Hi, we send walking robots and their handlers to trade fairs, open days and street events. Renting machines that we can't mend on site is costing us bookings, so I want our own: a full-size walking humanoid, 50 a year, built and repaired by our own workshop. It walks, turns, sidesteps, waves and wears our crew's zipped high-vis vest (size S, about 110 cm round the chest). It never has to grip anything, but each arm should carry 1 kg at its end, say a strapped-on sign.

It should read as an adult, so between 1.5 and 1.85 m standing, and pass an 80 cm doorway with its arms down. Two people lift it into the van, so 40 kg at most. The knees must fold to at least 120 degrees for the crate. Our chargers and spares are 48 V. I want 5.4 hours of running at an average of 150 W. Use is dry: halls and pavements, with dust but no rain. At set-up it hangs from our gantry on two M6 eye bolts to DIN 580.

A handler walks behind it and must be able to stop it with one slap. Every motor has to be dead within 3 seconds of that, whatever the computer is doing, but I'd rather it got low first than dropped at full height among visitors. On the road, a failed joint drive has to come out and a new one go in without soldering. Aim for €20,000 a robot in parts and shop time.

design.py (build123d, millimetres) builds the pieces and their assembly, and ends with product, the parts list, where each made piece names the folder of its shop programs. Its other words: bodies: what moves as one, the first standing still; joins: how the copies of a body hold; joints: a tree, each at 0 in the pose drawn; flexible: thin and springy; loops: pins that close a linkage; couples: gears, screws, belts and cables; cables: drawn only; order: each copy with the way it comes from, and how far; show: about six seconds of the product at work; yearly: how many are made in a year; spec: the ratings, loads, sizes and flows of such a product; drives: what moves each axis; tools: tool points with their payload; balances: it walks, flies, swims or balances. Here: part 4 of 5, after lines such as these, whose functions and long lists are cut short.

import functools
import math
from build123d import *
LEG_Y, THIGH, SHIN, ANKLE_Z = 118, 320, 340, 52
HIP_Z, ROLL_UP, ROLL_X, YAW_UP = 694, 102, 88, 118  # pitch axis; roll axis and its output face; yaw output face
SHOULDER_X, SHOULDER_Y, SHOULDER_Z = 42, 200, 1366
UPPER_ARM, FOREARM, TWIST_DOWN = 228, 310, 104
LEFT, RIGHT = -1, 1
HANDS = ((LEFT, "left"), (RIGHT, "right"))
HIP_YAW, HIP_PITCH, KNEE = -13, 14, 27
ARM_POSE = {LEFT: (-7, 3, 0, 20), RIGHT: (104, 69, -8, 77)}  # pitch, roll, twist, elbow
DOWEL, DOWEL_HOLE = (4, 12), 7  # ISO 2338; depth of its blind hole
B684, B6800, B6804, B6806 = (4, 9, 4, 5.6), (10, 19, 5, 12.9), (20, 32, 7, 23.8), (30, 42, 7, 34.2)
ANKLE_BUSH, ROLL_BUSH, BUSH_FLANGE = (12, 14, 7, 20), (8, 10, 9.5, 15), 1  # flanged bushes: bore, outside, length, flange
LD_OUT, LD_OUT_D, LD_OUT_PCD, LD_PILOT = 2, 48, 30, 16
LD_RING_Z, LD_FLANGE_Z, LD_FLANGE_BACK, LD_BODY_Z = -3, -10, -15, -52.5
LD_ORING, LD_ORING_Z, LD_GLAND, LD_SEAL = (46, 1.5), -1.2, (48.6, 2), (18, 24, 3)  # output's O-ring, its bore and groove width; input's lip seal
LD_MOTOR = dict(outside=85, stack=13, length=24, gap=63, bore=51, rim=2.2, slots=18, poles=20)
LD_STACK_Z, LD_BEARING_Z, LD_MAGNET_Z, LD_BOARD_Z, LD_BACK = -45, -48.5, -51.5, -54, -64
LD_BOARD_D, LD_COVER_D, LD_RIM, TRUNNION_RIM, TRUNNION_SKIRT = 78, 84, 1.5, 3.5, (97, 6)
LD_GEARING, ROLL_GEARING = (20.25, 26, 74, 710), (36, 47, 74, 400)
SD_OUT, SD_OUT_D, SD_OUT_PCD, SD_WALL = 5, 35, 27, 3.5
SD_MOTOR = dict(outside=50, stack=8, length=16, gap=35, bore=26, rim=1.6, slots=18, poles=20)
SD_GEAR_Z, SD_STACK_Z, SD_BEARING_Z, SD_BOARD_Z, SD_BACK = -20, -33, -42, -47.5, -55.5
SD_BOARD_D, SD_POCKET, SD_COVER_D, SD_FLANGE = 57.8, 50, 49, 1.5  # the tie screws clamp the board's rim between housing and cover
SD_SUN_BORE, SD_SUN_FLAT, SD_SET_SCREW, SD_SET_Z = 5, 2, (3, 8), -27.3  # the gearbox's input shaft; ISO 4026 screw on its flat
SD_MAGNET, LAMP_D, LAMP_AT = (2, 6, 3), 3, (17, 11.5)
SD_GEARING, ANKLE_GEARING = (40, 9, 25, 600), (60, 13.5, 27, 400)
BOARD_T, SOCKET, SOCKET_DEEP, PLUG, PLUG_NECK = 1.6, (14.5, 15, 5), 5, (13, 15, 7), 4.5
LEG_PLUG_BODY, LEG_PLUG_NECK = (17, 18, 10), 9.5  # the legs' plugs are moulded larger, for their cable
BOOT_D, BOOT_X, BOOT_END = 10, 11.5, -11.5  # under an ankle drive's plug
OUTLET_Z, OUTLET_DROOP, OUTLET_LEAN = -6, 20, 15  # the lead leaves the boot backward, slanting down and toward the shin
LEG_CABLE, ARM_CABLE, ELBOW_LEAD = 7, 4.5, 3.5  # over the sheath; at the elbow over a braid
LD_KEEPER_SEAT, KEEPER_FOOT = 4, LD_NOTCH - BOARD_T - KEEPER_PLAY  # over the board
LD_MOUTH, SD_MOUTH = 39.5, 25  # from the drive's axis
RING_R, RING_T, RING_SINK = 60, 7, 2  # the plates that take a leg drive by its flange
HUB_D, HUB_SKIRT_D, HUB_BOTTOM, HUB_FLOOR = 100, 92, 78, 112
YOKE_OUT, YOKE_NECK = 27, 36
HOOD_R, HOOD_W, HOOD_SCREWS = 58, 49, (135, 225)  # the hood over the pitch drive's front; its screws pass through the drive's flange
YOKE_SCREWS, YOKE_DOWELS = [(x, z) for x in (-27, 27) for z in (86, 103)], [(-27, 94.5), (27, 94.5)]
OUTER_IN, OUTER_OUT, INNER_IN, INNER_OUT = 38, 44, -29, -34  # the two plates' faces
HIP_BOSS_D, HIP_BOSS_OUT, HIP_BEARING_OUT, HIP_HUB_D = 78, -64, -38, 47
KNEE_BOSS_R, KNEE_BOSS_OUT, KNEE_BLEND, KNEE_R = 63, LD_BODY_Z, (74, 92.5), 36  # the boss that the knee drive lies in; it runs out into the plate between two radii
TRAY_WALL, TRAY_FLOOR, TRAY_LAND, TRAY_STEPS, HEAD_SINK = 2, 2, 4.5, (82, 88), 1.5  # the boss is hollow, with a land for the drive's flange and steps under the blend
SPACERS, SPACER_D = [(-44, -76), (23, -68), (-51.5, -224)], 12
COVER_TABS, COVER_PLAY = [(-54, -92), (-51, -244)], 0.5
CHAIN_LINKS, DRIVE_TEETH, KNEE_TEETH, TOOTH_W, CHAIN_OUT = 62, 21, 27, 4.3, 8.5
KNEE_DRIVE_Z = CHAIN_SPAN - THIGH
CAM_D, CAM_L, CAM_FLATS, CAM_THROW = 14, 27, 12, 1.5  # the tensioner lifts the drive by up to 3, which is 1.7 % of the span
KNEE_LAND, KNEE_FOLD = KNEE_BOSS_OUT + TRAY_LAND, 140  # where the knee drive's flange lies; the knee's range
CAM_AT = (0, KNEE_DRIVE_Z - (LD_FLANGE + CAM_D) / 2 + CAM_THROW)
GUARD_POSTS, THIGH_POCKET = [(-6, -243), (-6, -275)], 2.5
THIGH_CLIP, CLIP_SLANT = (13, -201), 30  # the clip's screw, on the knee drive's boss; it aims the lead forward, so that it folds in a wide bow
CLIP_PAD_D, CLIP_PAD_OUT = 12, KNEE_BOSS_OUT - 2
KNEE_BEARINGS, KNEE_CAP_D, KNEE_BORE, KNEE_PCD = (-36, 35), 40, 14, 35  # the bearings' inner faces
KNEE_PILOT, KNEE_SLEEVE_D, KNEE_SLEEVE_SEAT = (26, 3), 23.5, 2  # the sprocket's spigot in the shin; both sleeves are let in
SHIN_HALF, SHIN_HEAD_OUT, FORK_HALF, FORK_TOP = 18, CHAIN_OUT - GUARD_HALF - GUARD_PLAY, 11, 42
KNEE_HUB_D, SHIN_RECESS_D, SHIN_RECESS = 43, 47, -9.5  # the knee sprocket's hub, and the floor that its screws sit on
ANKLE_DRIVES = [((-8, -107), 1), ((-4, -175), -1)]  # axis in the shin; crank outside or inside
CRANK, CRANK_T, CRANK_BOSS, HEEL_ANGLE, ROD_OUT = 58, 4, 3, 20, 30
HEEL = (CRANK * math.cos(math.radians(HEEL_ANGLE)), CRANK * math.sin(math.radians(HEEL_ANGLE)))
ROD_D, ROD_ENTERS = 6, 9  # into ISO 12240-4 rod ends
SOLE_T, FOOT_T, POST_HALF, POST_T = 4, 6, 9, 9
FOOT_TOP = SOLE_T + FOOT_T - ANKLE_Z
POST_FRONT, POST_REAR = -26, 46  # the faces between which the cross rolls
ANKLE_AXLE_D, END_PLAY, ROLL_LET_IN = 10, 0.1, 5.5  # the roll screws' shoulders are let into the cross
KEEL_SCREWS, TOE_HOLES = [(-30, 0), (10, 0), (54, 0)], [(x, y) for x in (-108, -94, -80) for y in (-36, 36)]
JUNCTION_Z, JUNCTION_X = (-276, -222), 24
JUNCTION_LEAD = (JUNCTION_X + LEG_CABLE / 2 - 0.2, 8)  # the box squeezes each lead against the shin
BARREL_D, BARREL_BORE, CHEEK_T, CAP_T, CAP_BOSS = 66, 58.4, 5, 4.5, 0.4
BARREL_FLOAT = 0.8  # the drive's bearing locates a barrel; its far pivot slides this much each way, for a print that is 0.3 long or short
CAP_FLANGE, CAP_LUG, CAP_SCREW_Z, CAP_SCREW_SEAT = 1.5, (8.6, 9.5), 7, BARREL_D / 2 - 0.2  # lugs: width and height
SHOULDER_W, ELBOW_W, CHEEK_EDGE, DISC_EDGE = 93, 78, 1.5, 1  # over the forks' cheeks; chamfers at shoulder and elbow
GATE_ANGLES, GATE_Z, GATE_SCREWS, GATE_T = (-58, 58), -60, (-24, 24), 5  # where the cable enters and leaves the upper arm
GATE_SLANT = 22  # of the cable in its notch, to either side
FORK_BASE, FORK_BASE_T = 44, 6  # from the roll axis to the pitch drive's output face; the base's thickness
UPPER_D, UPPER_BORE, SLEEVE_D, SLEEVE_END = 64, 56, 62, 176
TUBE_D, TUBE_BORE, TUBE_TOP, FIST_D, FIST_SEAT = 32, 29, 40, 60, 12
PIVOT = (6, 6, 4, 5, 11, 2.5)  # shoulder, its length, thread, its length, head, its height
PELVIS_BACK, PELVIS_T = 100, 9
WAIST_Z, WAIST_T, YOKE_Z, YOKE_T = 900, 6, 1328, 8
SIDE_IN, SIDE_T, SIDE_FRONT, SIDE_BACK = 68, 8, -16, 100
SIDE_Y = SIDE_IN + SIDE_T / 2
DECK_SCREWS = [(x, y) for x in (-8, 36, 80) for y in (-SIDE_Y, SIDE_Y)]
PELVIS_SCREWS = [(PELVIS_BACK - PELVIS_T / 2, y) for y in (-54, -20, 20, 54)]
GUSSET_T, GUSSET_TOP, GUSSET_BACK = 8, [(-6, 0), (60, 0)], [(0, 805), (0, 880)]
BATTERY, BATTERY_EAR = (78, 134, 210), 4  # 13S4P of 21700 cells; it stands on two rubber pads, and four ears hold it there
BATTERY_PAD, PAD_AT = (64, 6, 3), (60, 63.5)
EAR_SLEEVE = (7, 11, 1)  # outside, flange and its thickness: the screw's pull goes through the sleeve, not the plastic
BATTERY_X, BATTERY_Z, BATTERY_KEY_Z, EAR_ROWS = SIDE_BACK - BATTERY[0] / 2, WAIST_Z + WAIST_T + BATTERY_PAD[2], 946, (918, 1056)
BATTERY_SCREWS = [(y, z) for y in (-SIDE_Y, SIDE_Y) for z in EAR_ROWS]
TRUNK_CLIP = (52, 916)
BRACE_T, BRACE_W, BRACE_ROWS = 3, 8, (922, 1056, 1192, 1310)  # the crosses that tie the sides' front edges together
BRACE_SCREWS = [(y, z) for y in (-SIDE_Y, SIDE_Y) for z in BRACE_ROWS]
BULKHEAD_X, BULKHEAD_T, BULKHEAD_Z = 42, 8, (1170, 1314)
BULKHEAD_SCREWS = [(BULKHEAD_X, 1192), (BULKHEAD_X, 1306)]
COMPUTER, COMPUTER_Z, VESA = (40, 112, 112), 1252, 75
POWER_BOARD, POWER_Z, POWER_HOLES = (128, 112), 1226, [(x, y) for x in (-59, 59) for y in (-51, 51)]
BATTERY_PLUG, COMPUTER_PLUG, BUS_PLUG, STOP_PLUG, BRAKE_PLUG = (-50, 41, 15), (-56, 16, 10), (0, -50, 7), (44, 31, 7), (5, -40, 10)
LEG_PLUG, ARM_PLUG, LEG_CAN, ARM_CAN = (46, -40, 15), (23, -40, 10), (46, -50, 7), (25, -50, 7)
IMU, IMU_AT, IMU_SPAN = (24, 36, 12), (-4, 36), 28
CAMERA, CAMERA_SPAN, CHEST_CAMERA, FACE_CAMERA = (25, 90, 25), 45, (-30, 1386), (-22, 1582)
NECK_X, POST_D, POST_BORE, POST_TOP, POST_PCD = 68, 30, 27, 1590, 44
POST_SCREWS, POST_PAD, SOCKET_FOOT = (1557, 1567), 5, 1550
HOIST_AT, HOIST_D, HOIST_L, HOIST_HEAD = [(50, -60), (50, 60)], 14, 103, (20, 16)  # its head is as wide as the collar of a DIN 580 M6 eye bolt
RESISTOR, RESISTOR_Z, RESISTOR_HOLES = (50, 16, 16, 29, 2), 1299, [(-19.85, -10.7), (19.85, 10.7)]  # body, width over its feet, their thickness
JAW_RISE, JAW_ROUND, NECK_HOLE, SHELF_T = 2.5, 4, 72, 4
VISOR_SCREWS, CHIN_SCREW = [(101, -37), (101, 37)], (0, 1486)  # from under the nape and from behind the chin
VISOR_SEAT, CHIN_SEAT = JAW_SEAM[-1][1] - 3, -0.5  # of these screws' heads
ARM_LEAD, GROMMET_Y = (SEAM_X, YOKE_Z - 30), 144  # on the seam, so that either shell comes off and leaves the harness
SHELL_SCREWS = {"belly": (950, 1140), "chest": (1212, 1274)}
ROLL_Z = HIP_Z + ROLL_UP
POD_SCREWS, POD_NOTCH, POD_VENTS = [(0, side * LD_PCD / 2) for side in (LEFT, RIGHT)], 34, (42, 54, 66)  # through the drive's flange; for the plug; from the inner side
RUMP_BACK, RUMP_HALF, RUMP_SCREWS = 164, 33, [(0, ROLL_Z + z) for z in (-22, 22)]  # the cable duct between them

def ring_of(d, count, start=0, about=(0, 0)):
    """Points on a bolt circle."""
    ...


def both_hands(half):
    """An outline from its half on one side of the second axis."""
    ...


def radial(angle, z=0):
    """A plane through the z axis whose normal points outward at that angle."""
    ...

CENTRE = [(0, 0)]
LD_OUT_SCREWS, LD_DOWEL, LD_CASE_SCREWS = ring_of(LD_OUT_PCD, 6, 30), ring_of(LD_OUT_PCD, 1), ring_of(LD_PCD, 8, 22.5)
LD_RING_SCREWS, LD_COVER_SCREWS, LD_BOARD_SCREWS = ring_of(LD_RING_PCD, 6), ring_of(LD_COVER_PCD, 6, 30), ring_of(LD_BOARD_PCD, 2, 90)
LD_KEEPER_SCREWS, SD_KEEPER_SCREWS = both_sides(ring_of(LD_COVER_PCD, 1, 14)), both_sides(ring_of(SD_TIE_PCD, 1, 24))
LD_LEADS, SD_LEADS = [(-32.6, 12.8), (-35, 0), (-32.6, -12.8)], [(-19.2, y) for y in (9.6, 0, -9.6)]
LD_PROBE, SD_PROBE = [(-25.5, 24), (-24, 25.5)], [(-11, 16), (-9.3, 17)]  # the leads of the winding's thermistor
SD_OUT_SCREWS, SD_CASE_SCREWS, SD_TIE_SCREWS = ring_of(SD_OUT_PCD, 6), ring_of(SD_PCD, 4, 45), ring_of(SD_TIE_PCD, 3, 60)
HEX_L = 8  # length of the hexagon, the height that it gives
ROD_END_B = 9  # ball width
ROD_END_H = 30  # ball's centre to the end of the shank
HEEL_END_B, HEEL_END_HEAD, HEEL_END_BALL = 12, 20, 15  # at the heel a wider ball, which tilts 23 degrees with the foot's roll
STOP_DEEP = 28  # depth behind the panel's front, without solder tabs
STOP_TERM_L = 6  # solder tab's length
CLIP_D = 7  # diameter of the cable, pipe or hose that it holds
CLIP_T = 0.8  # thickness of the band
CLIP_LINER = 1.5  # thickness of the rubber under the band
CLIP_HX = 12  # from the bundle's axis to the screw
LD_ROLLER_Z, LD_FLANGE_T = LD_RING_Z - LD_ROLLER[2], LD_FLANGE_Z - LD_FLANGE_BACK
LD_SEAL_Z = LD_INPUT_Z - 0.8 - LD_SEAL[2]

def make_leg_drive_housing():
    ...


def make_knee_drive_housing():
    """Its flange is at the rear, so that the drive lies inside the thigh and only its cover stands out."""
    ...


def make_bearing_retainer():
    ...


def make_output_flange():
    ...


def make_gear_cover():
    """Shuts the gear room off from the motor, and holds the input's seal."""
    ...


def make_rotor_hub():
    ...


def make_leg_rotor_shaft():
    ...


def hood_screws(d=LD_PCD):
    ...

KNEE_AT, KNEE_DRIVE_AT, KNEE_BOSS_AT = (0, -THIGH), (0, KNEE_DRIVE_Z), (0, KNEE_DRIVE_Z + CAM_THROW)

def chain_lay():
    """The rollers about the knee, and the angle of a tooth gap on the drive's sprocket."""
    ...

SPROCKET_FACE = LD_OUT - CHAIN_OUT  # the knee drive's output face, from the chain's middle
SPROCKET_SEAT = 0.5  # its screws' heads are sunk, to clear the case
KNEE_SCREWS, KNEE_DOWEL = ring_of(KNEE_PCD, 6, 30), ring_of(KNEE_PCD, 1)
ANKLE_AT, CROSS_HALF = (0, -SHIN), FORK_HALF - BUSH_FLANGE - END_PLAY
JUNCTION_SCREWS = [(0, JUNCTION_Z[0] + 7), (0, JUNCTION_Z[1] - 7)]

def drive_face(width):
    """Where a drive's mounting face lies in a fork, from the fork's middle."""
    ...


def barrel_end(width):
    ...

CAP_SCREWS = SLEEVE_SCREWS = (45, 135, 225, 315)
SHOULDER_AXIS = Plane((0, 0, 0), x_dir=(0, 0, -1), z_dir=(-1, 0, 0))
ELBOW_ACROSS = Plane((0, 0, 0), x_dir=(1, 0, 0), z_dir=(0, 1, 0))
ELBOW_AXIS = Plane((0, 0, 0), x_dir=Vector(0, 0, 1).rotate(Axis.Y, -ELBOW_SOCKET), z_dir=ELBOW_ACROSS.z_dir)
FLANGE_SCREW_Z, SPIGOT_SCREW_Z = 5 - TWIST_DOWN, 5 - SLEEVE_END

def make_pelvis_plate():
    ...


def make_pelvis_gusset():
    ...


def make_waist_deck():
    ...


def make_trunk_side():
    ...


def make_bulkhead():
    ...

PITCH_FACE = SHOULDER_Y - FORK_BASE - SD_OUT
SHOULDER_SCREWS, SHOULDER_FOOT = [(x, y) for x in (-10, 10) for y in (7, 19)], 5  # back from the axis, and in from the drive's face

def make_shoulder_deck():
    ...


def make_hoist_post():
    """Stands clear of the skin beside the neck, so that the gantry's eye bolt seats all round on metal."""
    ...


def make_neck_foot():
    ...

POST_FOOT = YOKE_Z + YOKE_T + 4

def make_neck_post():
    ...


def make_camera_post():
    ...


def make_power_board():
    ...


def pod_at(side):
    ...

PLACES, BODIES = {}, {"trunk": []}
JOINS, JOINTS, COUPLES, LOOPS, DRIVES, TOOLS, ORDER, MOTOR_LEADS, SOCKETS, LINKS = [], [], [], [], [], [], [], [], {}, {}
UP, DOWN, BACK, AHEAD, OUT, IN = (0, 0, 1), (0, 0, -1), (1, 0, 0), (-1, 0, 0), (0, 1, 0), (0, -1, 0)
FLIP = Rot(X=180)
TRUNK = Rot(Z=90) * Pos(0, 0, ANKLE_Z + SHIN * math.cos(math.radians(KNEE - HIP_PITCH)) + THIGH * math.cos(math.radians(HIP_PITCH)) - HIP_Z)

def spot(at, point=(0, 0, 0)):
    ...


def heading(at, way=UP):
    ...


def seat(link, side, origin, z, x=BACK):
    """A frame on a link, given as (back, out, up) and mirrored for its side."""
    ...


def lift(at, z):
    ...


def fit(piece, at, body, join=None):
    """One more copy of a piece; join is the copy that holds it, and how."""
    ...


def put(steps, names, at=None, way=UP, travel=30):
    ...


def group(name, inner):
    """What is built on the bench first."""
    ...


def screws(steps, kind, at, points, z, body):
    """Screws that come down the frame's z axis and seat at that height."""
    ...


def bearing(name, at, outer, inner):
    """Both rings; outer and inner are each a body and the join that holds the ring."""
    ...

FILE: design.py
def clip(steps, at, body):
    """A P-clip, whose screw stands on the frame's z axis."""
    put(steps, [fit(f"Clip {part}", at * Pos(-CLIP_HX, 0, 0), body) for part in ("band", "liner")], at)
    screws(steps, "Button screw M5x8", at, CENTRE, 2 * CLIP_T + 0.2, body)


def hinge(name, on, moves, at, axis, ends=None, pose=0):
    JOINTS.append({"name": name, "type": "hinge", "on": on, "moves": moves, "at": spot(at), "axis": heading(at, axis), **({"range": [end - pose for end in ends]} if ends else {})})


def geared(name, joint, at, case, sun, carrier, ratio):
    """The rotor's own hinge, which follows the joint that the drive turns."""
    driven = next(j for j in JOINTS if j["name"] == joint)
    way = Vector(driven["axis"]).dot(Vector(heading(at))) * (1 if driven["on"] == case else -1)
    hinge(f"{name} rotor", case, f"{name} rotor", at, UP)
    COUPLES.append({"follows": f"{name} rotor", "drive": joint, "ratio": math.copysign(ratio, way), "between": [sun, carrier], "unit": True})


def in_socket(piece, drive):
    body, at = SOCKETS[drive]
    return fit(piece, at, body, (f"Drive socket-{list(SOCKETS).index(drive) + 1}", "press"))


def plug(steps, drive):
    steps.append({"put": [in_socket("Drive plug", drive)], "path": [heading(SOCKETS[drive][1], (25, 0, 0))]})


def kept_plug(steps, drive, plug_way=(), screw_way=(), ankle=False):
    """A leg's plug goes in with its keeper hooked over it."""
    keeper, mouth, screw, points, z = (("Ankle plug keeper", SD_MOUTH, "Cap screw M2x12", SD_KEEPER_SCREWS, KEEPER_FOOT) if ankle else
                                       ("Plug keeper", LD_MOUTH, "Cap screw M2.5x12", LD_KEEPER_SCREWS, LD_KEEPER_SEAT))
    pair, body, at = [], SOCKETS[drive][0], SOCKETS[drive][1] * Pos(-mouth, 0, 0)
    put(pair, in_socket("Ankle plug" if ankle else "Leg plug", drive))
    put(pair, fit(keeper, at, body), at)
    steps.append({"put": [group(f"{drive} plug", pair)], "path": [heading(at, (25, 0, 0)), *plug_way]})
    steps.append({"put": [fit(screw, at * Pos(u, v, z), body) for u, v in points], "path": [heading(at, (0, 0, 20)), *screw_way]})


def leg_drive(name, joint, at, turned_at, case, output, trunnion=False, roll=False, gain=1, housing_piece="Leg drive housing"):
    """Builds a leg drive on the bench; at is the housing's frame and turned_at the output's."""
    steps, spindle, lid, nose, rotor = [], [], [], [], f"{name} rotor"
    ratio, rated, peak, speed = ROLL_GEARING if roll else LD_GEARING
    ring_piece, sun_piece, carrier_piece = (f"Roll {piece.lower()}" if roll else piece for piece in ("Ring gear", "Sun gear", "Planet carrier"))

    # The rotor gets its bearings and end shield on the bench, where the press has the shaft's end to bear on, and goes in as a cartridge
    shaft, shield = put(spindle, fit("Leg rotor shaft", at, rotor)), fit("End shield", at, case)
    hub = put(spindle, fit("Rotor hub", at * Rot(Z=90), rotor, (shaft, "glue")), at, DOWN)
    for k in (1, 0):
        put(spindle, bearing("Bearing 6800", lift(at, LD_BEARING_Z + k * B6800[2]), (case, (shield, "glue")), (rotor, (shaft, "press"))), at, DOWN)
    magnets = put(spindle, fit("Leg rotor", lift(at, LD_STACK_Z), rotor, (hub, "glue")), at)
    sun = put(spindle, fit(sun_piece, at, rotor, (shaft, "glue")), at)
    put(spindle, shield, at, DOWN)
    put(spindle, fit("Leg encoder magnet", lift(at, LD_MAGNET_Z), rotor, (shaft, "glue")), at, DOWN)

    housing = put(steps, fit(housing_piece, at, case))
    carrier = put(steps, fit(carrier_piece, turned_at, output), at, DOWN, 55)
    ring = put(steps, fit(ring_piece, at, case, (housing, "glue")), at, DOWN, 50)
    put(steps, bearing("Crossed roller", lift(at, LD_ROLLER_Z), (case,), (output,)), at)
    put(steps, fit("Bearing retainer", at, case), at)
    screws(steps, "Sunk screw M3x8", at, LD_RING_SCREWS, 0, case)
    put(steps, fit("Dowel", turned_at * Pos(*LD_DOWEL[0], LD_RING_Z - 5), output, (carrier, "press")), at)
    put(nose, fit("Output flange", turned_at, output))
    put(nose, fit("Output seal", lift(turned_at, LD_ORING_Z), output), at)
    put(steps, group(f"{name} flange", nose), at)
    screws(steps, "Sunk screw M4x12", turned_at, CENTRE, LD_OUT, output)
    gear_cover = put(lid, fit("Gear cover", at, case, (ring, "glue")))
    put(lid, fit("Input seal", lift(at, LD_SEAL_Z), case, (gear_cover, "press")), at, DOWN)
    put(steps, group(f"{name} gear cover", lid), at, DOWN)
    coils = put(steps, fit("Leg stator", lift(at, LD_STACK_Z), case, (housing, "glue")), at, DOWN)
    put(steps, group(f"{name} spindle", spindle), at, DOWN)
    under = lift(at, LD_BOARD_Z) * FLIP
    SOCKETS[name] = (case, under * Pos(LD_MOUTH, 0, BOARD_T))
    board = put(steps, fit("Leg driver board", under, case), under)
    put(steps, fit("Drive socket", SOCKETS[name][1], case, (board, "solder")), under)
    screws(steps, "Cap screw M2.5x4", under, LD_BOARD_SCREWS, BOARD_T, case)
    cover, screw, rim = ("Hip trunnion", "Cap screw M2.5x10", TRUNNION_RIM) if trunnion else ("Leg drive cover", "Cap screw M2.5x8", LD_RIM)
    put(steps, fit(cover, at, case), under)
    screws(steps, screw, under, LD_COVER_SCREWS, rim, case)
    coil_end = LD_STACK_Z - (LD_MOTOR["length"] - LD_MOTOR["stack"]) / 2
    for d, ends in ((1.8, LD_LEADS), (0.6, LD_PROBE)):
        MOTOR_LEADS.extend((d, [(case, spot(at, (x, y, z)), heading(under)) for z in (coil_end, LD_BOARD_Z)]) for x, y in ends)
    geared(name, joint, at, case, sun, carrier, ratio)
    DRIVES.append({"joint": name, "by": [coils, magnets], "rated": round(rated * gain), "peak": round(peak * gain), "speed": round(speed / gain, -1), "brake": False})
    return group(f"{name} drive", steps)


def small_drive(name, joint, at, turned_at, case, output, gearbox="Gearhead", gearing=SD_GEARING, gain=1, **more):
    """Builds a small drive on the bench."""
    steps, rotor, (ratio, rated, peak, speed) = [], f"{name} rotor", gearing
    _, flange, pinion = put(steps, [fit(f"{gearbox} case", at, case), fit(f"{gearbox} output", turned_at, output), fit(f"{gearbox} pinion", at, rotor)])
    can, spindle = [], []
    housing = put(can, fit("Small motor housing", at, case))
    coils = put(can, fit("Small stator", lift(at, SD_STACK_Z), case, (housing, "glue")), at)

    # The shaft gets its bearing on the bench and then slides on the gearbox's input, so that no press bears on the gears
    shaft = put(spindle, fit("Small rotor shaft", at, rotor, (pinion, "glue")))
    put(spindle, bearing("Bearing 684", lift(at, SD_BEARING_Z), (case, (housing, "glue")), (rotor, (shaft, "press"))), at, DOWN)
    put(steps, group(f"{name} spindle", spindle), at, DOWN)
    screws(steps, "Set screw M3x8", at * radial(0, SD_SET_Z).location, CENTRE, SD_SUN_FLAT + SD_SET_SCREW[1], rotor)
    magnets = put(steps, fit("Small rotor", lift(at, SD_STACK_Z), rotor, (shaft, "glue")), at, DOWN)
    put(steps, group(f"{name} motor", can), at, DOWN)
    put(steps, fit("Small encoder magnet", lift(at, SD_BEARING_Z - SD_MAGNET[2]), rotor, (shaft, "glue")), at, DOWN)
    under = lift(at, SD_BOARD_Z) * FLIP
    board = put(steps, fit("Small driver board", under, case), under)
    SOCKETS[name] = (case, under * Pos(SD_MOUTH, 0, BOARD_T))
    put(steps, fit("Drive socket", SOCKETS[name][1], case, (board, "solder")), under)
    cover = put(steps, fit("Small drive cover", at, case), under)
    screws(steps, "Cap screw M2x35", under, SD_TIE_SCREWS, BOARD_T + SD_FLANGE, case)
    put(steps, fit("Lamp lens", at * Pos(*LAMP_AT, SD_BACK) * FLIP, case, (cover, "press")), under)
    coil_end = SD_STACK_Z - (SD_MOTOR["length"] - SD_MOTOR["stack"]) / 2
    fan = ((0.2, coil_end, 0), (0.38, SD_BEARING_Z - 1, 0.07), (1, SD_BOARD_Z, 0.08))  # spread, height, lean
    MOTOR_LEADS.extend((1, [(case, spot(at, (x, spread * y, z)), heading(at, tuple(Vector(0, lean * y, -1).normalized()))) for spread, z, lean in fan]) for x, y in SD_LEADS)
    MOTOR_LEADS.extend((0.6, [(case, spot(at, (x, y, z)), heading(under)) for z in (coil_end, SD_BOARD_Z)]) for x, y in SD_PROBE)
    geared(name, joint, at, case, pinion, flange, ratio)
    DRIVES.append({"joint": name, "by": [coils, magnets], "rated": int(rated * gain), "peak": int(peak * gain), "speed": speed, "brake": False, **more})
    return group(f"{name} drive", steps)

def lower_leg(side, hand, shin_at):
    """Shin, ankle and foot, built on the bench."""
    shin, cross, foot = (f"{hand} {link}" for link in ("shin", "ankle cross", "foot"))
    bend = KNEE - HIP_PITCH
    foot_at = lift(shin_at, -SHIN) * Rot(Y=bend)
    hinge(f"{hand} ankle pitch", shin, cross, foot_at, (0, 1, 0), (-25, 45), bend)
    hinge(f"{hand} ankle roll", cross, foot, foot_at, (side, 0, 0), (-20, 20))
    outward, inward = seat(foot_at, side, (0, 0, 0), OUT), seat(foot_at, side, (0, 0, 0), IN)

    shoe = []
    keel = put(shoe, fit("Foot keel", foot_at, foot))
    put(shoe, fit("Heel pin", seat(foot_at, side, (HEEL[0], 0, HEEL[1]), OUT), foot, (keel, "press")), outward, UP, 40)
    posts = [seat(foot_at, side, (x, 0, 0), way, UP) for x, way in ((POST_FRONT, AHEAD), (POST_REAR, BACK))]
    for post in posts:
        put(shoe, fit("Roll bush", post * FLIP, foot, (keel, "press")), post, DOWN, 15)
    plate = put(shoe, fit("Foot plate", foot_at, foot), foot_at, DOWN)
    screws(shoe, "Sunk screw M5x16", foot_at * FLIP, KEEL_SCREWS, FOOT_T - FOOT_TOP, foot)
    put(shoe, fit("Sole", lift(foot_at, -ANKLE_Z), foot, (plate, "glue")), foot_at, DOWN)
    put(shoe, fit("Ankle cross", foot_at, cross), outward)
    for post in posts:
        put(shoe, fit("Roll screw", lift(post, -BUSH_FLANGE - END_PLAY - ROLL_LET_IN), cross), post, UP, 40)

    steps = []
    frame = put(steps, fit(f"{hand.title()} shin", shin_at, shin))
    knee = seat(shin_at, side, (0, 0, 0), OUT)
    put(steps, fit("Dowel", knee * Pos(*KNEE_DOWEL[0], SHIN_HEAD_OUT - DOWEL[1] / 2), shin, (frame, "press")), knee)
    wheel = put(steps, fit("Knee sprocket", lift(knee, CHAIN_OUT), shin), knee)
    screws(steps, "Cap screw M5x20", knee * FLIP, KNEE_SCREWS, -SHIN_RECESS, shin)
    put(steps, fit("Inner knee sleeve", lift(knee, INNER_IN), shin, (frame, "glue")), knee, DOWN)
    put(steps, fit("Outer knee sleeve", lift(knee, CHAIN_OUT + TOOTH_W / 2 - KNEE_SLEEVE_SEAT), shin, (wheel, "glue")), knee)
    for face in (outward, inward):
        steps.append({"put": [fit("Ankle bush", lift(face, FORK_HALF) * FLIP * Rot(Z=90), shin, (frame, "press"))], "path": [heading(face, (0, 0, -FORK_HALF)), heading(shin_at, (0, 0, -40))]})
    put(steps, fit("Calf box", shin_at, shin), shin_at, BACK)
    screws(steps, "Cap screw M3x8", shin_at * Plane.YZ.location, JUNCTION_SCREWS, JUNCTION_X + 3, shin)
    put(steps, group(foot, shoe), shin_at, DOWN, 60)
    for face in (outward, inward):
        put(steps, fit("Ankle sleeve", lift(face, CROSS_HALF), cross), face)
    put(steps, fit("Ankle axle", outward, cross), outward, UP, 40)
    put(steps, fit("Ankle washer", lift(inward, SHIN_HALF), cross), inward)
    screws(steps, "Button screw M5x10", inward, CENTRE, SHIN_HALF + 1.5, cross)

    lever = Vector(HEEL[0], 0, HEEL[1]).rotate(Axis.Y, bend)
    for ((x, z), way), axis, other, rod_piece, gain in zip(ANKLE_DRIVES, ("pitch", "roll"), ("roll", "pitch"), ("Long ankle rod", "Short ankle rod"), (2, 2 * ROD_OUT / HEEL[0])):
        place = "outer" if way > 0 else "inner"
        crank, rod = f"{hand} {place} crank", f"{hand} {place} rod"
        origin = (x, way * (SHIN_HALF - SD_WALL), z)
        at, turned_at = seat(shin_at, side, origin, (0, way, 0), UP), seat(shin_at, side, origin, (0, way, 0), tuple(lever))
        hinge(crank, shin, crank, at, UP)
        shared = {"with": f"{hand} ankle {other}"}  # both motors drive both axes; each is listed under one
        put(steps, small_drive(f"{hand} ankle {axis}", crank, at, turned_at, shin, crank, "Ankle gearhead", ANKLE_GEARING, gain, **shared), at, DOWN, 45)
        screws(steps, "Sunk screw M3x8", at, SD_CASE_SCREWS, SD_WALL, shin)
        kept_plug(steps, f"{hand} ankle {axis}", ankle=True)
        put(steps, fit("Crank", turned_at, crank), at)
        screws(steps, "Sunk screw M3x10", turned_at, SD_OUT_SCREWS, SD_OUT - 1 + CRANK_T, crank)
        top, bottom = Vector(x, way * ROD_OUT, z) + lever, Vector(0, way * ROD_OUT, -SHIN) + lever
        along, link = top - bottom, []
        ends = [seat(shin_at, side, tuple(end), tuple(along * sense), (along.Z, 0, -along.X)) for end, sense in ((top, 1), (bottom, -1))]
        put(link, fit(rod_piece, lift(ends[0], ROD_ENTERS - ROD_END_H) * FLIP, rod))
        pins = [seat(shin_at, side, tuple(end), (0, way, 0)) for end in (top, bottom)]
        for end, kind, body in zip(ends, ("Rod end", "Heel rod end"), (crank, foot)):
            put(link, fit("Lock nut", lift(end, -ROD_END_H - 3), rod), end)
            put(link, [fit(f"{kind} body", end, rod), fit(f"{kind} ball", end, body)], end)
        put(steps, group(rod, link), at)
        screws(steps, "Button screw M6x16", pins[0], CENTRE, ROD_END_B / 2, crank)
        screws(steps, "Button screw M6x20", pins[1], CENTRE, HEEL_END_B / 2, foot)
        JOINTS.append({"name": rod, "type": "ball", "on": crank, "moves": rod, "at": spot(pins[0]), "axis": heading(ends[0])})
        LOOPS.append({"type": "ball", "between": [rod, foot], "at": spot(pins[1]), "axis": heading(pins[1])})
    return group(f"{hand} lower leg", steps), wheel


def leg(main, side, hand):
    roll, yaw, thigh, pinion, shin = (f"{hand} {link}" for link in ("roll link", "yaw link", "thigh", "knee sprocket", "shin"))
    roll_at = TRUNK * Pos(0, side * LEG_Y, HIP_Z)
    yaw_at = roll_at * Rot(Z=HIP_YAW)
    thigh_at = yaw_at * Rot(Y=HIP_PITCH)
    shin_at = lift(thigh_at, -THIGH) * Rot(Y=-KNEE)
    LINKS.update({roll: roll_at, yaw: yaw_at, thigh: thigh_at, shin: shin_at})
    about = Rot(Z=90 + 90 * side)  # what is the same fore and aft serves both sides
    hinge(f"{hand} hip roll", "trunk", roll, lift(roll_at, ROLL_UP), (side, 0, 0), (-20, 30))
    hinge(f"{hand} hip yaw", roll, yaw, lift(roll_at, YAW_UP), UP, (-35, 35), HIP_YAW)
    hinge(f"{hand} hip pitch", yaw, thigh, yaw_at, (0, 1, 0), (-30, 100), HIP_PITCH)
    hinge(f"{hand} knee", thigh, shin, shin_at, (0, -1, 0), (0, KNEE_FOLD), KNEE)
    hinge(pinion, thigh, pinion, lift(thigh_at, KNEE_DRIVE_Z), (0, -1, 0))

    origin = (ROLL_X + LD_OUT, 0, ROLL_UP)
    at, turned_at = seat(roll_at, side, origin, AHEAD, IN), seat(roll_at, side, origin, AHEAD, UP)
    put(main, leg_drive(f"{hand} hip roll", f"{hand} hip roll", at, turned_at, "trunk", roll, roll=True), at, DOWN)
    screws(main, "Cap screw M4x10", at, LD_CASE_SCREWS, LD_RING_Z - RING_SINK, "trunk")
    put(main, fit("Roll bracket", roll_at, roll), at)
    screws(main, "Cap screw M5x20", turned_at, LD_OUT_SCREWS, LD_OUT + 7, roll)
    origin = (0, 0, YAW_UP + LD_OUT)
    at, turned_at = seat(roll_at, side, origin, DOWN, (1, -1, 0)), seat(yaw_at, side, origin, DOWN)
    main.append({"put": [leg_drive(f"{hand} hip yaw", f"{hand} hip yaw", at, turned_at, roll, yaw)], "path": [heading(TRUNK, (0, 0, 15)), heading(TRUNK, (-140, 0, 0))]})
    screws(main, "Cap screw M4x10", at, LD_CASE_SCREWS, LD_RING_Z - RING_SINK, roll)
    hub = put(main, fit("Yaw hub", yaw_at * about, yaw), at)
    screws(main, "Cap screw M5x20", turned_at, LD_OUT_SCREWS, LD_OUT + YAW_UP - HUB_FLOOR, yaw)
    put(main, [fit("Dowel", seat(yaw_at, side, (x, YOKE_OUT - DOWEL[1] / 2, z), OUT), yaw, (hub, "press")) for x, z in YOKE_DOWELS], yaw_at, (0, side, 0))

    def on_thigh(point, out, way=OUT):
        return seat(thigh_at, side, (point[0], out, point[1]), way)

    steps, outward, inward = [], on_thigh((0, 0), 0), on_thigh((0, 0), 0, IN)
    inner = put(steps, fit(f"{hand.title()} inner thigh plate", thigh_at, thigh))
    put(steps, bearing("Bearing 6804", on_thigh(KNEE_AT, KNEE_BEARINGS[0]), (thigh, (inner, "press")), (shin,)), outward)
    put(steps, bearing("Bearing 6806", lift(outward, HIP_BEARING_OUT), (thigh, (inner, "press")), (yaw,)), outward)
    origin, gap = (0, 0, KNEE_DRIVE_Z), math.radians(chain_lay()[1])
    at, turned_at = seat(thigh_at, side, origin, OUT, UP), seat(thigh_at, side, origin, OUT, (math.cos(gap), 0, math.sin(gap)))
    put(steps, leg_drive(f"{hand} knee", pinion, at, turned_at, thigh, pinion, gain=KNEE_TEETH / DRIVE_TEETH, housing_piece="Knee drive housing"), at, UP, 60)
    screws(steps, "Button screw M4x8", on_thigh(KNEE_DRIVE_AT, KNEE_BOSS_OUT, IN), LD_CASE_SCREWS, -HEAD_SINK, thigh)
    put(steps, fit("Chain tensioner", seat(thigh_at, side, (0, KNEE_LAND, CAM_AT[1] - CAM_THROW), OUT, UP), thigh), outward)
    screws(steps, "Sunk screw M5x16", on_thigh(CAM_AT, KNEE_BOSS_OUT, IN), CENTRE, 0, thigh)
    clip(steps, seat(thigh_at, side, (THIGH_CLIP[0], CLIP_PAD_OUT, THIGH_CLIP[1]), IN, heading(Rot(Y=CLIP_SLANT), AHEAD)), thigh)
    small = put(steps, fit("Drive sprocket", lift(turned_at, LD_OUT - SPROCKET_FACE), pinion), at)
    screws(steps, "Cap screw M5x20", turned_at, LD_OUT_SCREWS, LD_OUT - SPROCKET_FACE + SPROCKET_SEAT, pinion)
    lower, wheel = lower_leg(side, hand, shin_at)
    put(steps, lower, outward, UP, 60)
    chain = fit("Knee chain", thigh_at * Pos(0, side * CHAIN_OUT, -THIGH), thigh)
    steps.append({"put": [chain], "in_place": "threaded"})  # its rivet link is closed on the rear run, which stands clear of the plate
    COUPLES.append({"follows": pinion, "drive": f"{hand} knee", "between": [small, wheel], "belt": chain})
    for own, name in HANDS:
        half = thigh_at * Rot(Z=180 * (own != side))
        put(steps, fit(f"{name.title()} chain guard", half, thigh), half, AHEAD, 70)
    put(steps, [fit("Tapping screw 2.9x13", on_thigh(p, INNER_OUT, IN), thigh) for p in both_hands(GUARD_POSTS)], inward)
    put(steps, [*(fit("Thigh post", on_thigh(p, INNER_IN), thigh) for p in SPACERS[:2]), fit("Thigh spacer", on_thigh(SPACERS[2], INNER_IN), thigh)], outward)
    put(steps, [fit("Sunk screw M6x35", on_thigh(p, KNEE_BOSS_OUT, IN), thigh) for p in SPACERS[:2]], inward)
    put(steps, fit("Sunk screw M5x16", on_thigh(SPACERS[2], INNER_OUT, IN), thigh), inward)

    hip, origin = [], (0, OUTER_IN + 1 - LD_OUT, 0)
    at, turned_at = seat(yaw_at, side, origin, OUT, BACK), seat(thigh_at, side, origin, OUT)
    put(hip, fit("Hip yoke", yaw_at * about, yaw))
    put(hip, leg_drive(f"{hand} hip pitch", f"{hand} hip pitch", at, turned_at, yaw, thigh, trunnion=True), at, DOWN)
    screws(hip, "Cap screw M4x10", at, LD_CASE_SCREWS, LD_RING_Z - RING_SINK, yaw)
    put(hip, fit("Hip hood", yaw_at * Pos(0, side * (origin[1] + LD_FLANGE_BACK - HOOD_W / 2), 0), yaw), yaw_at, AHEAD, 40)
    screws(hip, "Tapping screw 2.9x19", at, hood_screws(), LD_FLANGE_Z + RING_T, yaw)
    put(steps, group(f"{hand} hip", hip), outward)
    outer = fit(f"{hand.title()} outer thigh plate", thigh_at, thigh)
    lid = []
    put(lid, outer)
    put(lid, bearing("Bearing 6804", on_thigh(KNEE_AT, KNEE_BEARINGS[1]), (thigh, (outer, "press")), (shin,)), inward)
    put(steps, group(f"{hand} outer plate", lid), outward)
    put(steps, [fit("Sunk screw M5x20", on_thigh(p, OUTER_OUT), thigh) for p in LD_OUT_SCREWS], outward)
    put(steps, [fit("Sunk screw M5x16", on_thigh(p, OUTER_OUT), thigh) for p in SPACERS], outward)
    put(steps, fit("Knee axle", on_thigh(KNEE_AT, 0), shin), outward, UP, 95)
    put(steps, fit("Knee nut", on_thigh(KNEE_AT, KNEE_BEARINGS[0], IN), shin), inward)
    put(steps, fit("Thigh cover", thigh_at * Pos(0, side * (OUTER_IN + INNER_IN - COVER_PLAY) / 2, 0), thigh), thigh_at, AHEAD)
    put(steps, [fit("Tapping screw 2.9x13", on_thigh(p, INNER_OUT, IN), thigh) for p in COVER_TABS], inward)
    main.append({"put": [group(f"{hand} leg", steps)], "from": heading(outward), "travel": 130})
    put(main, [fit("Sunk screw M5x16", seat(yaw_at, side, (x, YOKE_OUT + RING_T, z), OUT), yaw) for x, z in YOKE_SCREWS], outward)
    kept_plug(main, f"{hand} hip yaw", [heading(TRUNK, (0, 0, 12)), heading(TRUNK, (-160, 0, 0))], [heading(TRUNK, (0, side * 160, 0))])
    for axis in ("hip roll", "hip pitch", "knee"):
        kept_plug(main, f"{hand} {axis}", screw_way=[heading(yaw_at, (160, 0, 0))])


def barrel(steps, name, housing, link, fork_at, width, case, output):
    """A drive and its cap in a barrel; link and fork_at have z along the axis, and link has x toward the socket."""
    at, end = lift(link, drive_face(width)), lift(link, barrel_end(width))
    put(steps, fit("Barrel plate", at, case, (housing, "glue")), at)
    put(steps, small_drive(name, name, at, lift(fork_at, drive_face(width)), case, output), at, DOWN, width)
    screws(steps, "Sunk screw M3x8", at, SD_CASE_SCREWS, SD_WALL, case)
    plug(steps, name)
    put(steps, fit("Barrel cap", end, case), at, DOWN)
    for angle in CAP_SCREWS:
        screws(steps, "Button screw M2.5x8", end * radial(angle, CAP_SCREW_Z).location, CENTRE, CAP_SCREW_SEAT, case)


def pivots(steps, fork, fork_at, width, case, output):
    """Fastens a barrel between its fork's cheeks."""
    inside = width / 2 - CHEEK_T
    put(steps, fit("Pivot bush", lift(fork_at * FLIP, inside), output, (fork, "press")), fork_at, DOWN)
    put(steps, fit("Pivot screw", lift(fork_at * FLIP, inside + PIVOT[1] - BARREL_FLOAT), case), fork_at, DOWN)
    put(steps, fit("Pivot screw", lift(fork_at, inside + PIVOT[1]), output), fork_at)
    screws(steps, "Sunk screw M3x12", fork_at, SD_OUT_SCREWS, width / 2, output)


def arm(main, side, hand):
    shoulder, upper, sleeve, forearm = (f"{hand} {link}" for link in ("shoulder", "upper arm", "twist link", "forearm"))
    pitch, roll, twist, elbow = ARM_POSE[side]
    root = TRUNK * Pos(SHOULDER_X, side * SHOULDER_Y, SHOULDER_Z)
    shoulder_at = root * Rot(Y=pitch)
    upper_at = shoulder_at * Rot(X=side * roll)
    sleeve_at = upper_at * Rot(Z=twist)
    elbow_at = lift(sleeve_at, -UPPER_ARM)
    forearm_at = elbow_at * Rot(Y=elbow)
    LINKS.update({shoulder: shoulder_at, upper: upper_at, sleeve: sleeve_at, forearm: forearm_at})
    hinge(f"{hand} shoulder pitch", "trunk", shoulder, root, (0, 1, 0), (-60, 170), pitch)
    hinge(f"{hand} shoulder roll", shoulder, upper, shoulder_at, (side, 0, 0), (-10, 120), roll)
    hinge(f"{hand} arm twist", upper, sleeve, lift(upper_at, -TWIST_DOWN), UP, (-90, 90), twist)
    hinge(f"{hand} elbow", sleeve, forearm, elbow_at, (0, 1, 0), (0, 130), elbow)

    origin, mount = (0, PITCH_FACE - SHOULDER_Y, 0), []
    at, turned_at = seat(root, side, origin, OUT), seat(shoulder_at, side, origin, OUT)
    put(mount, fit("Shoulder plate", root * Pos(0, side * origin[1], 0) * Rot(Z=90 + 90 * side), "trunk"))
    put(mount, small_drive(f"{hand} shoulder pitch", f"{hand} shoulder pitch", at, turned_at, "trunk", shoulder), at, DOWN)
    screws(mount, "Sunk screw M3x8", at, SD_CASE_SCREWS, SD_WALL, "trunk")
    put(main, group(f"{hand} shoulder mount", mount), at, UP, 60)
    put(main, [fit("Cap screw M4x12", seat(root, side, (x, origin[1] - y, YOKE_Z - SHOULDER_Z - SHOULDER_FOOT), DOWN), "trunk") for x, y in SHOULDER_SCREWS], root, DOWN)
    fork = put(main, fit("Shoulder fork", shoulder_at * Rot(X=90 + 90 * side), shoulder), at)
    screws(main, "Sunk screw M3x12", turned_at, SD_OUT_SCREWS, SD_OUT + FORK_BASE_T - 1, shoulder)

    lower, across = [], ELBOW_ACROSS.location  # both elbows are the same unit, with the output on the right
    case = put(lower, fit("Elbow barrel", forearm_at, forearm))
    barrel(lower, f"{hand} elbow", case, forearm_at * ELBOW_AXIS.location, elbow_at * across, ELBOW_W, forearm, sleeve)
    stem = put(lower, fit("Forearm tube", lift(forearm_at, -FOREARM - FIST_SEAT), forearm, (case, "glue")), forearm_at, DOWN, 45)
    fist = put(lower, fit("Fist", lift(forearm_at, -FOREARM), forearm, (stem, "glue")), forearm_at, DOWN, 45)
    TOOLS.append({"on": fist, "at": spot(forearm_at, (0, 0, -FOREARM)), "payload_kg": 1})

    swivel, at = [], lift(sleeve_at, -TWIST_DOWN - SD_OUT) * Rot(Z=90 * side)
    put(swivel, fit("Twist sleeve", at, sleeve))
    put(swivel, small_drive(f"{hand} arm twist", f"{hand} arm twist", at, lift(upper_at, -TWIST_DOWN - SD_OUT), sleeve, upper), at, DOWN, 80)
    screws(swivel, "Sunk screw M3x8", at, SD_CASE_SCREWS, SD_WALL, sleeve)
    put(swivel, fit("Twist flange", lift(upper_at, -TWIST_DOWN), upper), at)
    screws(swivel, "Cap screw M3x8", upper_at, SD_OUT_SCREWS, 3 - TWIST_DOWN, upper)

    # The elbow's plug has passed through the loose fork's base. Its lead lies in the sleeve's open notch when the twist drive comes on
    middle = []
    put(middle, group(forearm, lower))
    elbow_fork = put(middle, fit("Elbow fork", elbow_at, sleeve), at, UP, 70)
    pivots(middle, elbow_fork, elbow_at * across, ELBOW_W, forearm, sleeve)
    put(middle, group(f"{hand} twist unit", swivel), at)
    for angle in SLEEVE_SCREWS:
        screws(middle, "Button screw M3x8", sleeve_at * radial(angle, SPIGOT_SCREW_Z).location, CENTRE, SLEEVE_D / 2, sleeve)
    plug(middle, f"{hand} arm twist")

    steps, along = [], SHOULDER_AXIS.location
    case = put(steps, fit("Upper arm housing", upper_at, upper))
    barrel(steps, f"{hand} shoulder roll", case, upper_at * along, shoulder_at * along, SHOULDER_W, upper, shoulder)
    for angle in GATE_ANGLES:
        gate = lift(upper_at, GATE_Z) * Rot(Z=angle)
        steps.append({"put": [fit("Cable gate", gate, upper)], "path": [heading(gate, (-6, 0, 0)), heading(gate, (0, 0, -60))]})
        for turn in GATE_SCREWS:
            screws(steps, "Tapping screw 2.9x9.5", gate * radial(turn).location, CENTRE, UPPER_D / 2, upper)
    put(steps, group(sleeve, middle), at, DOWN)
    for angle in SLEEVE_SCREWS:
        screws(steps, "Button screw M3x8", upper_at * radial(angle, FLANGE_SCREW_Z).location, CENTRE, SLEEVE_D / 2, upper)
    put(main, group(f"{hand} arm", steps), root, (0, side, 0), 80)
    pivots(main, fork, shoulder_at * along, SHOULDER_W, upper, shoulder)
    plug(main, f"{hand} shoulder pitch")


def trunk(steps):
    def fixed(piece, at=Pos(), way=None, travel=30, join=None):
        return put(steps, fit(piece, TRUNK * at, "trunk", join), way and TRUNK, way, travel)

    def bolts(kind, way, points):
        put(steps, [fit(kind, TRUNK * Plane(p, z_dir=way).location, "trunk") for p in points], TRUNK, way, float(kind.rpartition("x")[2]) + 6)

    deck, yoke = WAIST_Z + WAIST_T, YOKE_Z + YOKE_T
    fixed("Pelvis plate")
    fixed("Pelvis gusset", way=AHEAD)
    bolts("Cap screw M4x16", BACK, [(PELVIS_BACK, y, z) for y, z in GUSSET_BACK])
    waist = fixed("Waist deck", way=UP)
    for side in (LEFT, RIGHT):
        fixed("Battery pad", Pos(PAD_AT[0], side * PAD_AT[1], deck), UP, join=(waist, "glue"))
    bolts("Sunk screw M5x16", UP, [(x, y, deck) for x, y in PELVIS_SCREWS])
    bolts("Sunk screw M4x16", UP, [(x, y, deck) for x, y in GUSSET_TOP])
    fixed("Inertial sensor", Pos(*IMU_AT, deck), UP)
    bolts("Cap screw M3x16", UP, [(x, y, deck + IMU[2]) for x, y in ring_of(IMU_SPAN, 2, 90, IMU_AT)])
    for side in (LEFT, RIGHT):
        fixed("Trunk side", Pos(0, side * SIDE_Y, 0), UP)
    bolts("Cap screw M4x16", DOWN, [(x, y, WAIST_Z) for x, y in DECK_SCREWS])
    fixed("Bulkhead", way=AHEAD, travel=70)
    for side in (LEFT, RIGHT):
        bolts("Cap screw M4x16", (0, side, 0), [(x, side * (SIDE_IN + SIDE_T), z) for x, z in BULKHEAD_SCREWS])
        clip(steps, seat(TRUNK, side, (TRUNK_CLIP[0], SIDE_IN + SIDE_T, TRUNK_CLIP[1]), OUT, AHEAD), "trunk")
    front = BULKHEAD_X - BULKHEAD_T / 2
    fixed("Computer", Plane((front + BULKHEAD_T, 0, COMPUTER_Z), x_dir=UP, z_dir=BACK).location, BACK, 60)
    bolts("Cap screw M4x16", AHEAD, [(front, y, z) for y, z in ring_of(VESA * math.sqrt(2), 4, 45, (0, COMPUTER_Z))])
    put(steps, [fit("Hex standoff", POWER_AT * Pos(u, v, -HEX_L), "trunk") for u, v in POWER_HOLES], POWER_AT)
    put(steps, fit("Power board", POWER_AT, "trunk"), POWER_AT, UP, 60)
    screws(steps, "Cap screw M3x6", POWER_AT, POWER_HOLES, BOARD_T, "trunk")
    put(steps, fit("Braking resistor", RESISTOR_AT, "trunk"), RESISTOR_AT, UP, 60)
    screws(steps, "Cap screw M3x8", RESISTOR_AT, RESISTOR_HOLES, RESISTOR[4], "trunk")
    fixed("Trunk brace", Plane.YZ.offset(SIDE_FRONT - BRACE_T).location, AHEAD)
    bolts("Cap screw M4x12", AHEAD, [(SIDE_FRONT - BRACE_T, y, z) for y, z in BRACE_SCREWS])

    bridge = []
    put(bridge, fit("Shoulder deck", TRUNK, "trunk"))
    put(bridge, fit("Camera post", TRUNK * Pos(CHEST_CAMERA[0], 0, yoke), "trunk"), TRUNK)
    put(bridge, fit("Depth camera", TRUNK * Pos(CHEST_CAMERA[0], 0, CHEST_CAMERA[1]), "trunk"), TRUNK)
    screws(bridge, "Cap screw M3x50", TRUNK * FLIP, ring_of(CAMERA_SPAN, 2, 90, (CHEST_CAMERA[0], 0)), -YOKE_Z, "trunk")
    put(bridge, [fit("Hoist post", TRUNK * Pos(*p, yoke), "trunk") for p in HOIST_AT], TRUNK)
    screws(bridge, "Cap screw M6x20", TRUNK * FLIP, HOIST_AT, -YOKE_Z, "trunk")
    put(steps, group("shoulder bridge", bridge), TRUNK)
    bolts("Cap screw M4x16", UP, [(x, y, yoke) for x, y in DECK_SCREWS])
    foot = fixed("Neck foot", Pos(NECK_X, 0, yoke), UP)
    bolts("Cap screw M4x10", UP, [(x, y, POST_FOOT) for x, y in ring_of(POST_PCD, 4, 45, (NECK_X, 0))])
    fixed("Neck post", Pos(NECK_X, 0, POST_FOOT), UP, join=(foot, "glue"))
    for side, hand in HANDS:
        leg(steps, side, hand)
        arm(steps, side, hand)

    for side in (LEFT, RIGHT):
        fixed("Roll drive housing", pod_at(side), BACK, 70)
        screws(steps, "Cap screw M3x16", TRUNK * pod_at(side), POD_SCREWS, LD_FLANGE_T + 3, "trunk")
    rump, button_at = [], TRUNK * Plane((RUMP_BACK, 0, ROLL_Z), z_dir=BACK).location
    put(rump, fit("Rump cover", TRUNK, "trunk"))
    put(rump, [fit(f"Stop {part}", button_at, "trunk") for part in ("body", "head")], button_at)
    for part in ("nut", "contacts"):
        put(rump, fit(f"Stop {part}", button_at, "trunk"), button_at, DOWN)
    put(steps, group("rump", rump), TRUNK, BACK, 70)
    bolts("Cap screw M3x8", BACK, [(PELVIS_BACK + 3, y, z) for y, z in RUMP_SCREWS])
    fixed("Battery", Pos(BATTERY_X, 0, BATTERY_Z), BACK, 100)
    put(steps, [fit("Ear sleeve", TRUNK * Plane((SIDE_BACK, y, z), z_dir=BACK).location, "trunk") for y, z in BATTERY_SCREWS], TRUNK, BACK)
    bolts("Cap screw M4x12", BACK, [(SIDE_BACK + BATTERY_EAR + EAR_SLEEVE[2], y, z) for y, z in BATTERY_SCREWS])
    for piece, level, way, x in (("Belly shell", "belly", AHEAD, SIDE_FRONT - 3), ("Battery door", "belly", BACK, SIDE_BACK + 3),
                                 ("Chest shell", "chest", AHEAD, SIDE_FRONT - 3), ("Back shell", "chest", BACK, SIDE_BACK + 3)):
        fixed(piece, way=way, travel=110)
        bolts("Cap screw M3x8", way, [(x, y, z) for y in (-SIDE_Y, SIDE_Y) for z in SHELL_SCREWS[level]])
        if piece == "Chest shell":  # each grommet is slit, and comes with its cable
            for side in (LEFT, RIGHT):
                fixed("Grommet", Plane((ARM_LEAD[0], side * GROMMET_Y, ARM_LEAD[1]), z_dir=(0, side, 0)).location, BACK, 20)

    head, (x, z) = [], FACE_CAMERA
    put(head, fit("Jaw frame", TRUNK, "trunk"))
    put(head, fit("Depth camera", TRUNK * Pos(x, 0, z), "trunk"), TRUNK)
    screws(head, "Cap screw M3x10", TRUNK * FLIP, ring_of(CAMERA_SPAN, 2, 90, (x, 0)), CAMERA[2] / 2 + SHELF_T - z, "trunk")
    head.append({"put": [fit("Face cover", TRUNK, "trunk")], "path": [heading(TRUNK, (-80, 0, 60))]})
    screws(head, "Tapping screw 2.9x13", TRUNK * FLIP, VISOR_SCREWS, -VISOR_SEAT, "trunk")
    screws(head, "Tapping screw 2.9x13", TRUNK * Plane.YZ.location, [CHIN_SCREW], CHIN_SEAT, "trunk")
    put(steps, group("head", head), TRUNK, UP, 90)
    bolts("Tapping screw 2.9x9.5", BACK, [(NECK_X + POST_D / 2 + POST_PAD, 0, h) for h in POST_SCREWS])
    cloth = fit("Vest cloth", TRUNK, "trunk", ("Chest shell-1", "rests"))
    JOINS.append([cloth, "Back shell-1", "rests"])
    steps.append({"put": [cloth, *(fit(piece, TRUNK, "trunk") for piece in ("Vest tapes", "Vest binding", "Vest zip", "Vest pockets"))], "in_place": "opened"})


POWER_AT, RESISTOR_AT = (TRUNK * Plane((BULKHEAD_X - BULKHEAD_T / 2 - off, 0, z), x_dir=(0, -1, 0), z_dir=AHEAD).location for off, z in ((HEX_L, POWER_Z), (0, RESISTOR_Z)))
LINKS["trunk"], ON_THE_STAND = TRUNK, []
trunk(ON_THE_STAND)


# Harness
def cable(d, *stops, finish="black rubber"):
    """Through stops of body, point and, where it is fixed, direction."""
    through = []
    for k, (body, point, *way) in enumerate(stops):
        if not way:
            before, after = Vector(point) - Vector(stops[k - 1][1]), Vector(stops[k + 1][1]) - Vector(point)
            way = [[round(v, 4) for v in (before / before.length ** 2 + after / after.length ** 2).normalized()]]
        through.append([body, point, *way])
    return {"d": d, "finish": finish, "through": through}


def stops_on(body, side, *points):
    """Stops on a link, as (back, out, up) and perhaps a direction."""
    return [(body, spot(LINKS[body], (x, side * y, z)), *(heading(LINKS[body], tuple(Vector(u, side * v, w).normalized())) for u, v, w in way)) for x, y, z, *way in points]

def into(drive, half=0):
    """A drive's plug takes the cable that comes and the one that goes on, side by side."""
    body, at = SOCKETS[drive]
    long, wide, _ = LEG_PLUG_BODY if any(joint in drive for joint in ("hip", "knee", "ankle")) else PLUG
    return body, spot(at, (long, half * wide / 4, SOCKET[2] / 2)), heading(at, AHEAD)


def out_of(drive, half=0):
    return *into(drive, half)[:2], heading(SOCKETS[drive][1], BACK)


def out_of_boot(drive, half):
    """An ankle plug aims its lead behind the shin, where it runs down between the two cranks."""
    body, at = SOCKETS[drive]
    outlet = at * Pos(BOOT_X, 0, OUTLET_Z) * Rot(Z=half * (90 + OUTLET_DROOP)) * Rot(Y=OUTLET_LEAN)
    return body, spot(outlet, (LEG_CABLE / 2, 0, 0)), heading(outlet, BACK)


def off_board(plug, side=LEFT):
    return "trunk", spot(POWER_AT, (-side * plug[0], plug[1], BOARD_T + plug[2])), heading(POWER_AT)


def leg_harness(side, hand):
    """Each lead that crosses a joint hangs in a loop that is long enough for the joint's whole range."""
    roll, yaw, pitch, knee, upper, lower = (f"{hand} {axis}" for axis in ("hip roll", "hip yaw", "hip pitch", "knee", "ankle pitch", "ankle roll"))
    on_trunk, on_bracket, on_hub, on_thigh, on_shin = (functools.partial(stops_on, body, side) for body in ("trunk", *(f"{hand} {link}" for link in ("roll link", "yaw link", "thigh", "shin"))))
    lead, held = functools.partial(cable, LEG_CABLE), CLIP_T + CLIP_LINER + CLIP_D / 2
    at_waist = [(TRUNK_CLIP[0] + CLIP_HX, SIDE_IN + SIDE_T + held, TRUNK_CLIP[1] + z, DOWN) for z in (8, -18)]
    slanted = Pos(THIGH_CLIP[0], CLIP_PAD_OUT - held, THIGH_CLIP[1]) * Rot(Y=CLIP_SLANT)
    at_thigh = [(*spot(slanted, (CLIP_HX, 0, z)), heading(slanted, DOWN)) for z in (8, -8)]
    inner_mouth, outer_mouth = ([(JUNCTION_LEAD[0], way * JUNCTION_LEAD[1], JUNCTION_Z[1] + z, DOWN) for z in (1, -20)] for way in (-1, 1))
    yaw_loop = {LEFT: on_bracket((67, -74, 162, (0.4, -0.4, -0.8)), (66, -73, 112, (-0.6, 0.2, -1))) + on_hub((50, -63, 74, (0.5, 0.3, -0.8)), (82, -30, 18, (-0.4, 0.5, -0.7))),
                RIGHT: on_bracket((66, -72, 169), (80, -89, 127), (74, -74, 81)) + on_hub((97, -51, 52), (95, -33, 19))}[side]
    return [
        lead(off_board(LEG_PLUG, side), *on_trunk((-4, 46, 1179), (-12, 46, 1160, DOWN), (3, 64, 1105), (29, 83, 1048), (50, 82, 986), *at_waist,
                                                  (65, 70, 861), (77, 45, 835), (98, 25, 816), (132, 28, 803)), into(roll, -side)),
        lead(out_of(roll, side), *on_trunk((132, 27, 789), (99, 15, 799), (68, 25, 828), (61, 52, 855)), into(yaw, side)),
        lead(out_of(yaw, -side), *yaw_loop, into(pitch, side)),
        lead(out_of(pitch, -side), *on_hub((91, -35, -10), (92, -70, -22)), *on_thigh((65, -90, -4), (30, -84, -12), (4, -70, -42)), into(knee, side)),
        lead(out_of(knee, -side), *on_thigh((9, -58, -68), (25, -59, -57), (51, -60, -63), (65, -60, -100), (47, -61, -163), *at_thigh, (-2, -59, -285)),
             *on_shin((-8, -49, -14)), into(upper, side)),
        lead(out_of_boot(upper, -side), *on_shin((12, -24, -79), (29, -19, -94), (41, -13, -119), (42, -9, -149), (33, -8, -186), *inner_mouth)),
        lead(out_of_boot(lower, side), *on_shin((11, 24, -143), (23, 20, -148), (33, 14, -158), (37, 9, -176), (32, 8, -198), *outer_mouth)),
    ]


def arm_harness(side, hand):
    pitch, roll, twist, elbow = (f"{hand} {axis}" for axis in ("shoulder pitch", "shoulder roll", "arm twist", "elbow"))
    on_trunk, on_upper, on_sleeve = (functools.partial(stops_on, body, side) for body in ("trunk", f"{hand} upper arm", f"{hand} twist link"))
    lead = functools.partial(cable, ARM_CABLE)

    def flank(drive, point, way):
        """The elbow's lead leaves its two plugs sideways."""
        body, at = SOCKETS[drive]
        return body, spot(at, point), heading(at, way)

    # The slack for the shoulder hangs in the armpit, or follows the lifted arm; that for the elbow lies between fork and barrel
    armpit = {LEFT: [(60, 167, 1286), (70, 174, 1259), (65, 171, 1230), (44, 158, 1226), (32, 147, 1249), (44, 148, 1273), (61, 156, 1296)],
              RIGHT: [(36, 187, 1295), (-8, 202, 1296), (-48, 209, 1316), (-44, 231, 1353)]}[side]
    outlet = {LEFT: (-0.8, 0, 0.6), RIGHT: (-0.6, 0, 0.8)}[side]  # the left lead turns back to its own side, so it starts flatter
    bight = {LEFT: [(3, 10, -171), (3, -10, -176), (-7, -22, -187), (-20, -18, -197), (-26, 1, -204)],
             RIGHT: [(-4, 20, -170, (-0.7, -0.7, -0.4)), (-15, 11, -174, (-0.6, -0.7, -0.4)), (-18, 2, -183, (0.2, -0.5, -0.7)), (-11, -3, -191, (0.9, -0.2, -0.5)), (2, -8, -193, (0.7, -0.6, 0))]}[side]
    (x, y), (u, v) = ring_of(UPPER_BORE + 2 - GATE_T, 1, GATE_ANGLES[1])[0], ring_of(2, 1, GATE_ANGLES[1] + GATE_SLANT)[0]
    return [
        lead(off_board(ARM_PLUG, side), *on_trunk((-8, 24, 1205), (-12, 29, 1242), (-9, 34, 1273), (4, 36, 1308), (22, 37, 1335), (50, 41, 1355), (82, 49, 1368), (103, 76, 1371)), into(pitch, side)),
        lead(out_of(pitch, -side), *on_trunk((102, 100, 1343), (89, 105, 1313), (63, 120, 1299), (ARM_LEAD[0], GROMMET_Y, ARM_LEAD[1], OUT), *armpit),
             *on_upper((x, -y, GATE_Z + 2, (-u, v, 0)), (13, -10, -53)), into(roll, -side)),
        lead(out_of(roll, side), *on_upper((13, 10, -53), (x, y, GATE_Z + 2, (u, v, 0)), (24, 53, -67), (31, 74, -91), (25, 80, -123), (9, 67, -150)), into(twist)),
        cable(ELBOW_LEAD, flank(twist, (ARM_CABLE / 2, 0, SOCKET[2]), outlet), *on_sleeve(*bight), flank(elbow, (PLUG[0] - ARM_CABLE / 2, 0, (SOCKET[2] - PLUG[2]) / 2), UP)),
    ]


def trunk_harness():
    x, under, over = BULKHEAD_X + BULKHEAD_T / 2 + 14, COMPUTER_Z - COMPUTER[2] / 2, COMPUTER_Z + COMPUTER[2] / 2  # the computer's ports
    lug_x, lug_y = BULKHEAD_X - BULKHEAD_T / 2 - RESISTOR[2] / 2 - 1.25, RESISTOR[0] / 2 + 8
    fed, chopped = (off_board((BRAKE_PLUG[0] + pin, *BRAKE_PLUG[1:])) for pin in (-2.5, 2.5))

    def run(d, start, *points, **words):
        return cable(d, *start, *stops_on("trunk", RIGHT, *points), **words)

    return [
        run(7, [off_board(BATTERY_PLUG)], (-8, 48, 1258), (-13, 47, 1251), (3, 34, 1192), (BATTERY_X - 29, 0, BATTERY_Z + BATTERY[2] + 8, DOWN), finish="red rubber"),
        run(3, [off_board(COMPUTER_PLUG)], (1, 60, 1263), (8, 58, 1298), (29, 39, 1320), (49, 28, 1323), (x, 24, over, DOWN)),
        run(4, [off_board(BUS_PLUG)], (1, -4, 1160), (17, -16, 1137), (48, -16, 1155), (x, -16, under, UP)),
        run(4, [off_board(STOP_PLUG)], (-1, -40, 1236), (0, -36, 1180), (0, -34, 1100, DOWN), (0, -34, 930, DOWN), (2, -30, 899), (40, -17, 856), (95, -17, 814), (RUMP_BACK - STOP_DEEP - STOP_TERM_L, -6.7, ROLL_Z + 4.4, BACK)),
        run(2.5, [chopped], (2, -11, 1202), (6, -26, 1284), (lug_x, -lug_y, RESISTOR_Z, BACK)),
        run(2.5, [fed], (2, 2, 1202), (8, 24, 1284), (lug_x, lug_y, RESISTOR_Z, BACK)),
        run(3, [], (x, 34, under, DOWN), (32, 35, 1150), (8, 36, 1118), (0, 36, 1060), (*IMU_AT, WAIST_Z + WAIST_T + IMU[2], DOWN)),
        run(3, [], (x + 12, -34, over, UP), (62, -32, 1372), (20, -34, 1388), (CHEST_CAMERA[0] + CAMERA[0] / 2, -36, CHEST_CAMERA[1], AHEAD)),
        run(3, [], (NECK_X, 0, over, UP), (NECK_X, 7, POST_SCREWS[0] - 20, UP), (NECK_X, 7, POST_TOP, UP), (NECK_X - 20, 6, POST_TOP + 20), (FACE_CAMERA[0] + CAMERA[0] / 2, 0, FACE_CAMERA[1], AHEAD)),
    ]


def copies(piece, shape):
    return [at * shape for at in PLACES[piece]]


if __name__ == "__main__":
    assembly = Compound(children=[
        *copies("Pelvis plate", make_pelvis_plate()),  # Pelvis plate
        *copies("Pelvis gusset", make_pelvis_gusset()),  # Pelvis gusset
        *copies("Waist deck", make_waist_deck()),  # Waist deck
        *copies("Trunk side", make_trunk_side()),  # Trunk side
        *copies("Bulkhead", make_bulkhead()),  # Bulkhead
        *copies("Power board", make_power_board()),  # Power board
        *copies("Shoulder deck", make_shoulder_deck()),  # Shoulder deck
        *copies("Camera post", make_camera_post()),  # Camera post
        *copies("Hoist post", make_hoist_post()),  # Hoist post
        *copies("Neck foot", make_neck_foot()),  # Neck foot
        *copies("Neck post", make_neck_post()),  # Neck post
        *copies("Leg drive housing", make_leg_drive_housing()),  # Leg drive housing
        *copies("Knee drive housing", make_knee_drive_housing()),  # Knee drive housing
        *copies("Leg rotor shaft", make_leg_rotor_shaft()),  # Leg rotor shaft
        *copies("Rotor hub", make_rotor_hub()),  # Rotor hub
        *copies("Bearing retainer", make_bearing_retainer()),  # Bearing retainer
        *copies("Output flange", make_output_flange()),  # Output flange
        *copies("Gear cover", make_gear_cover()),  # Gear cover
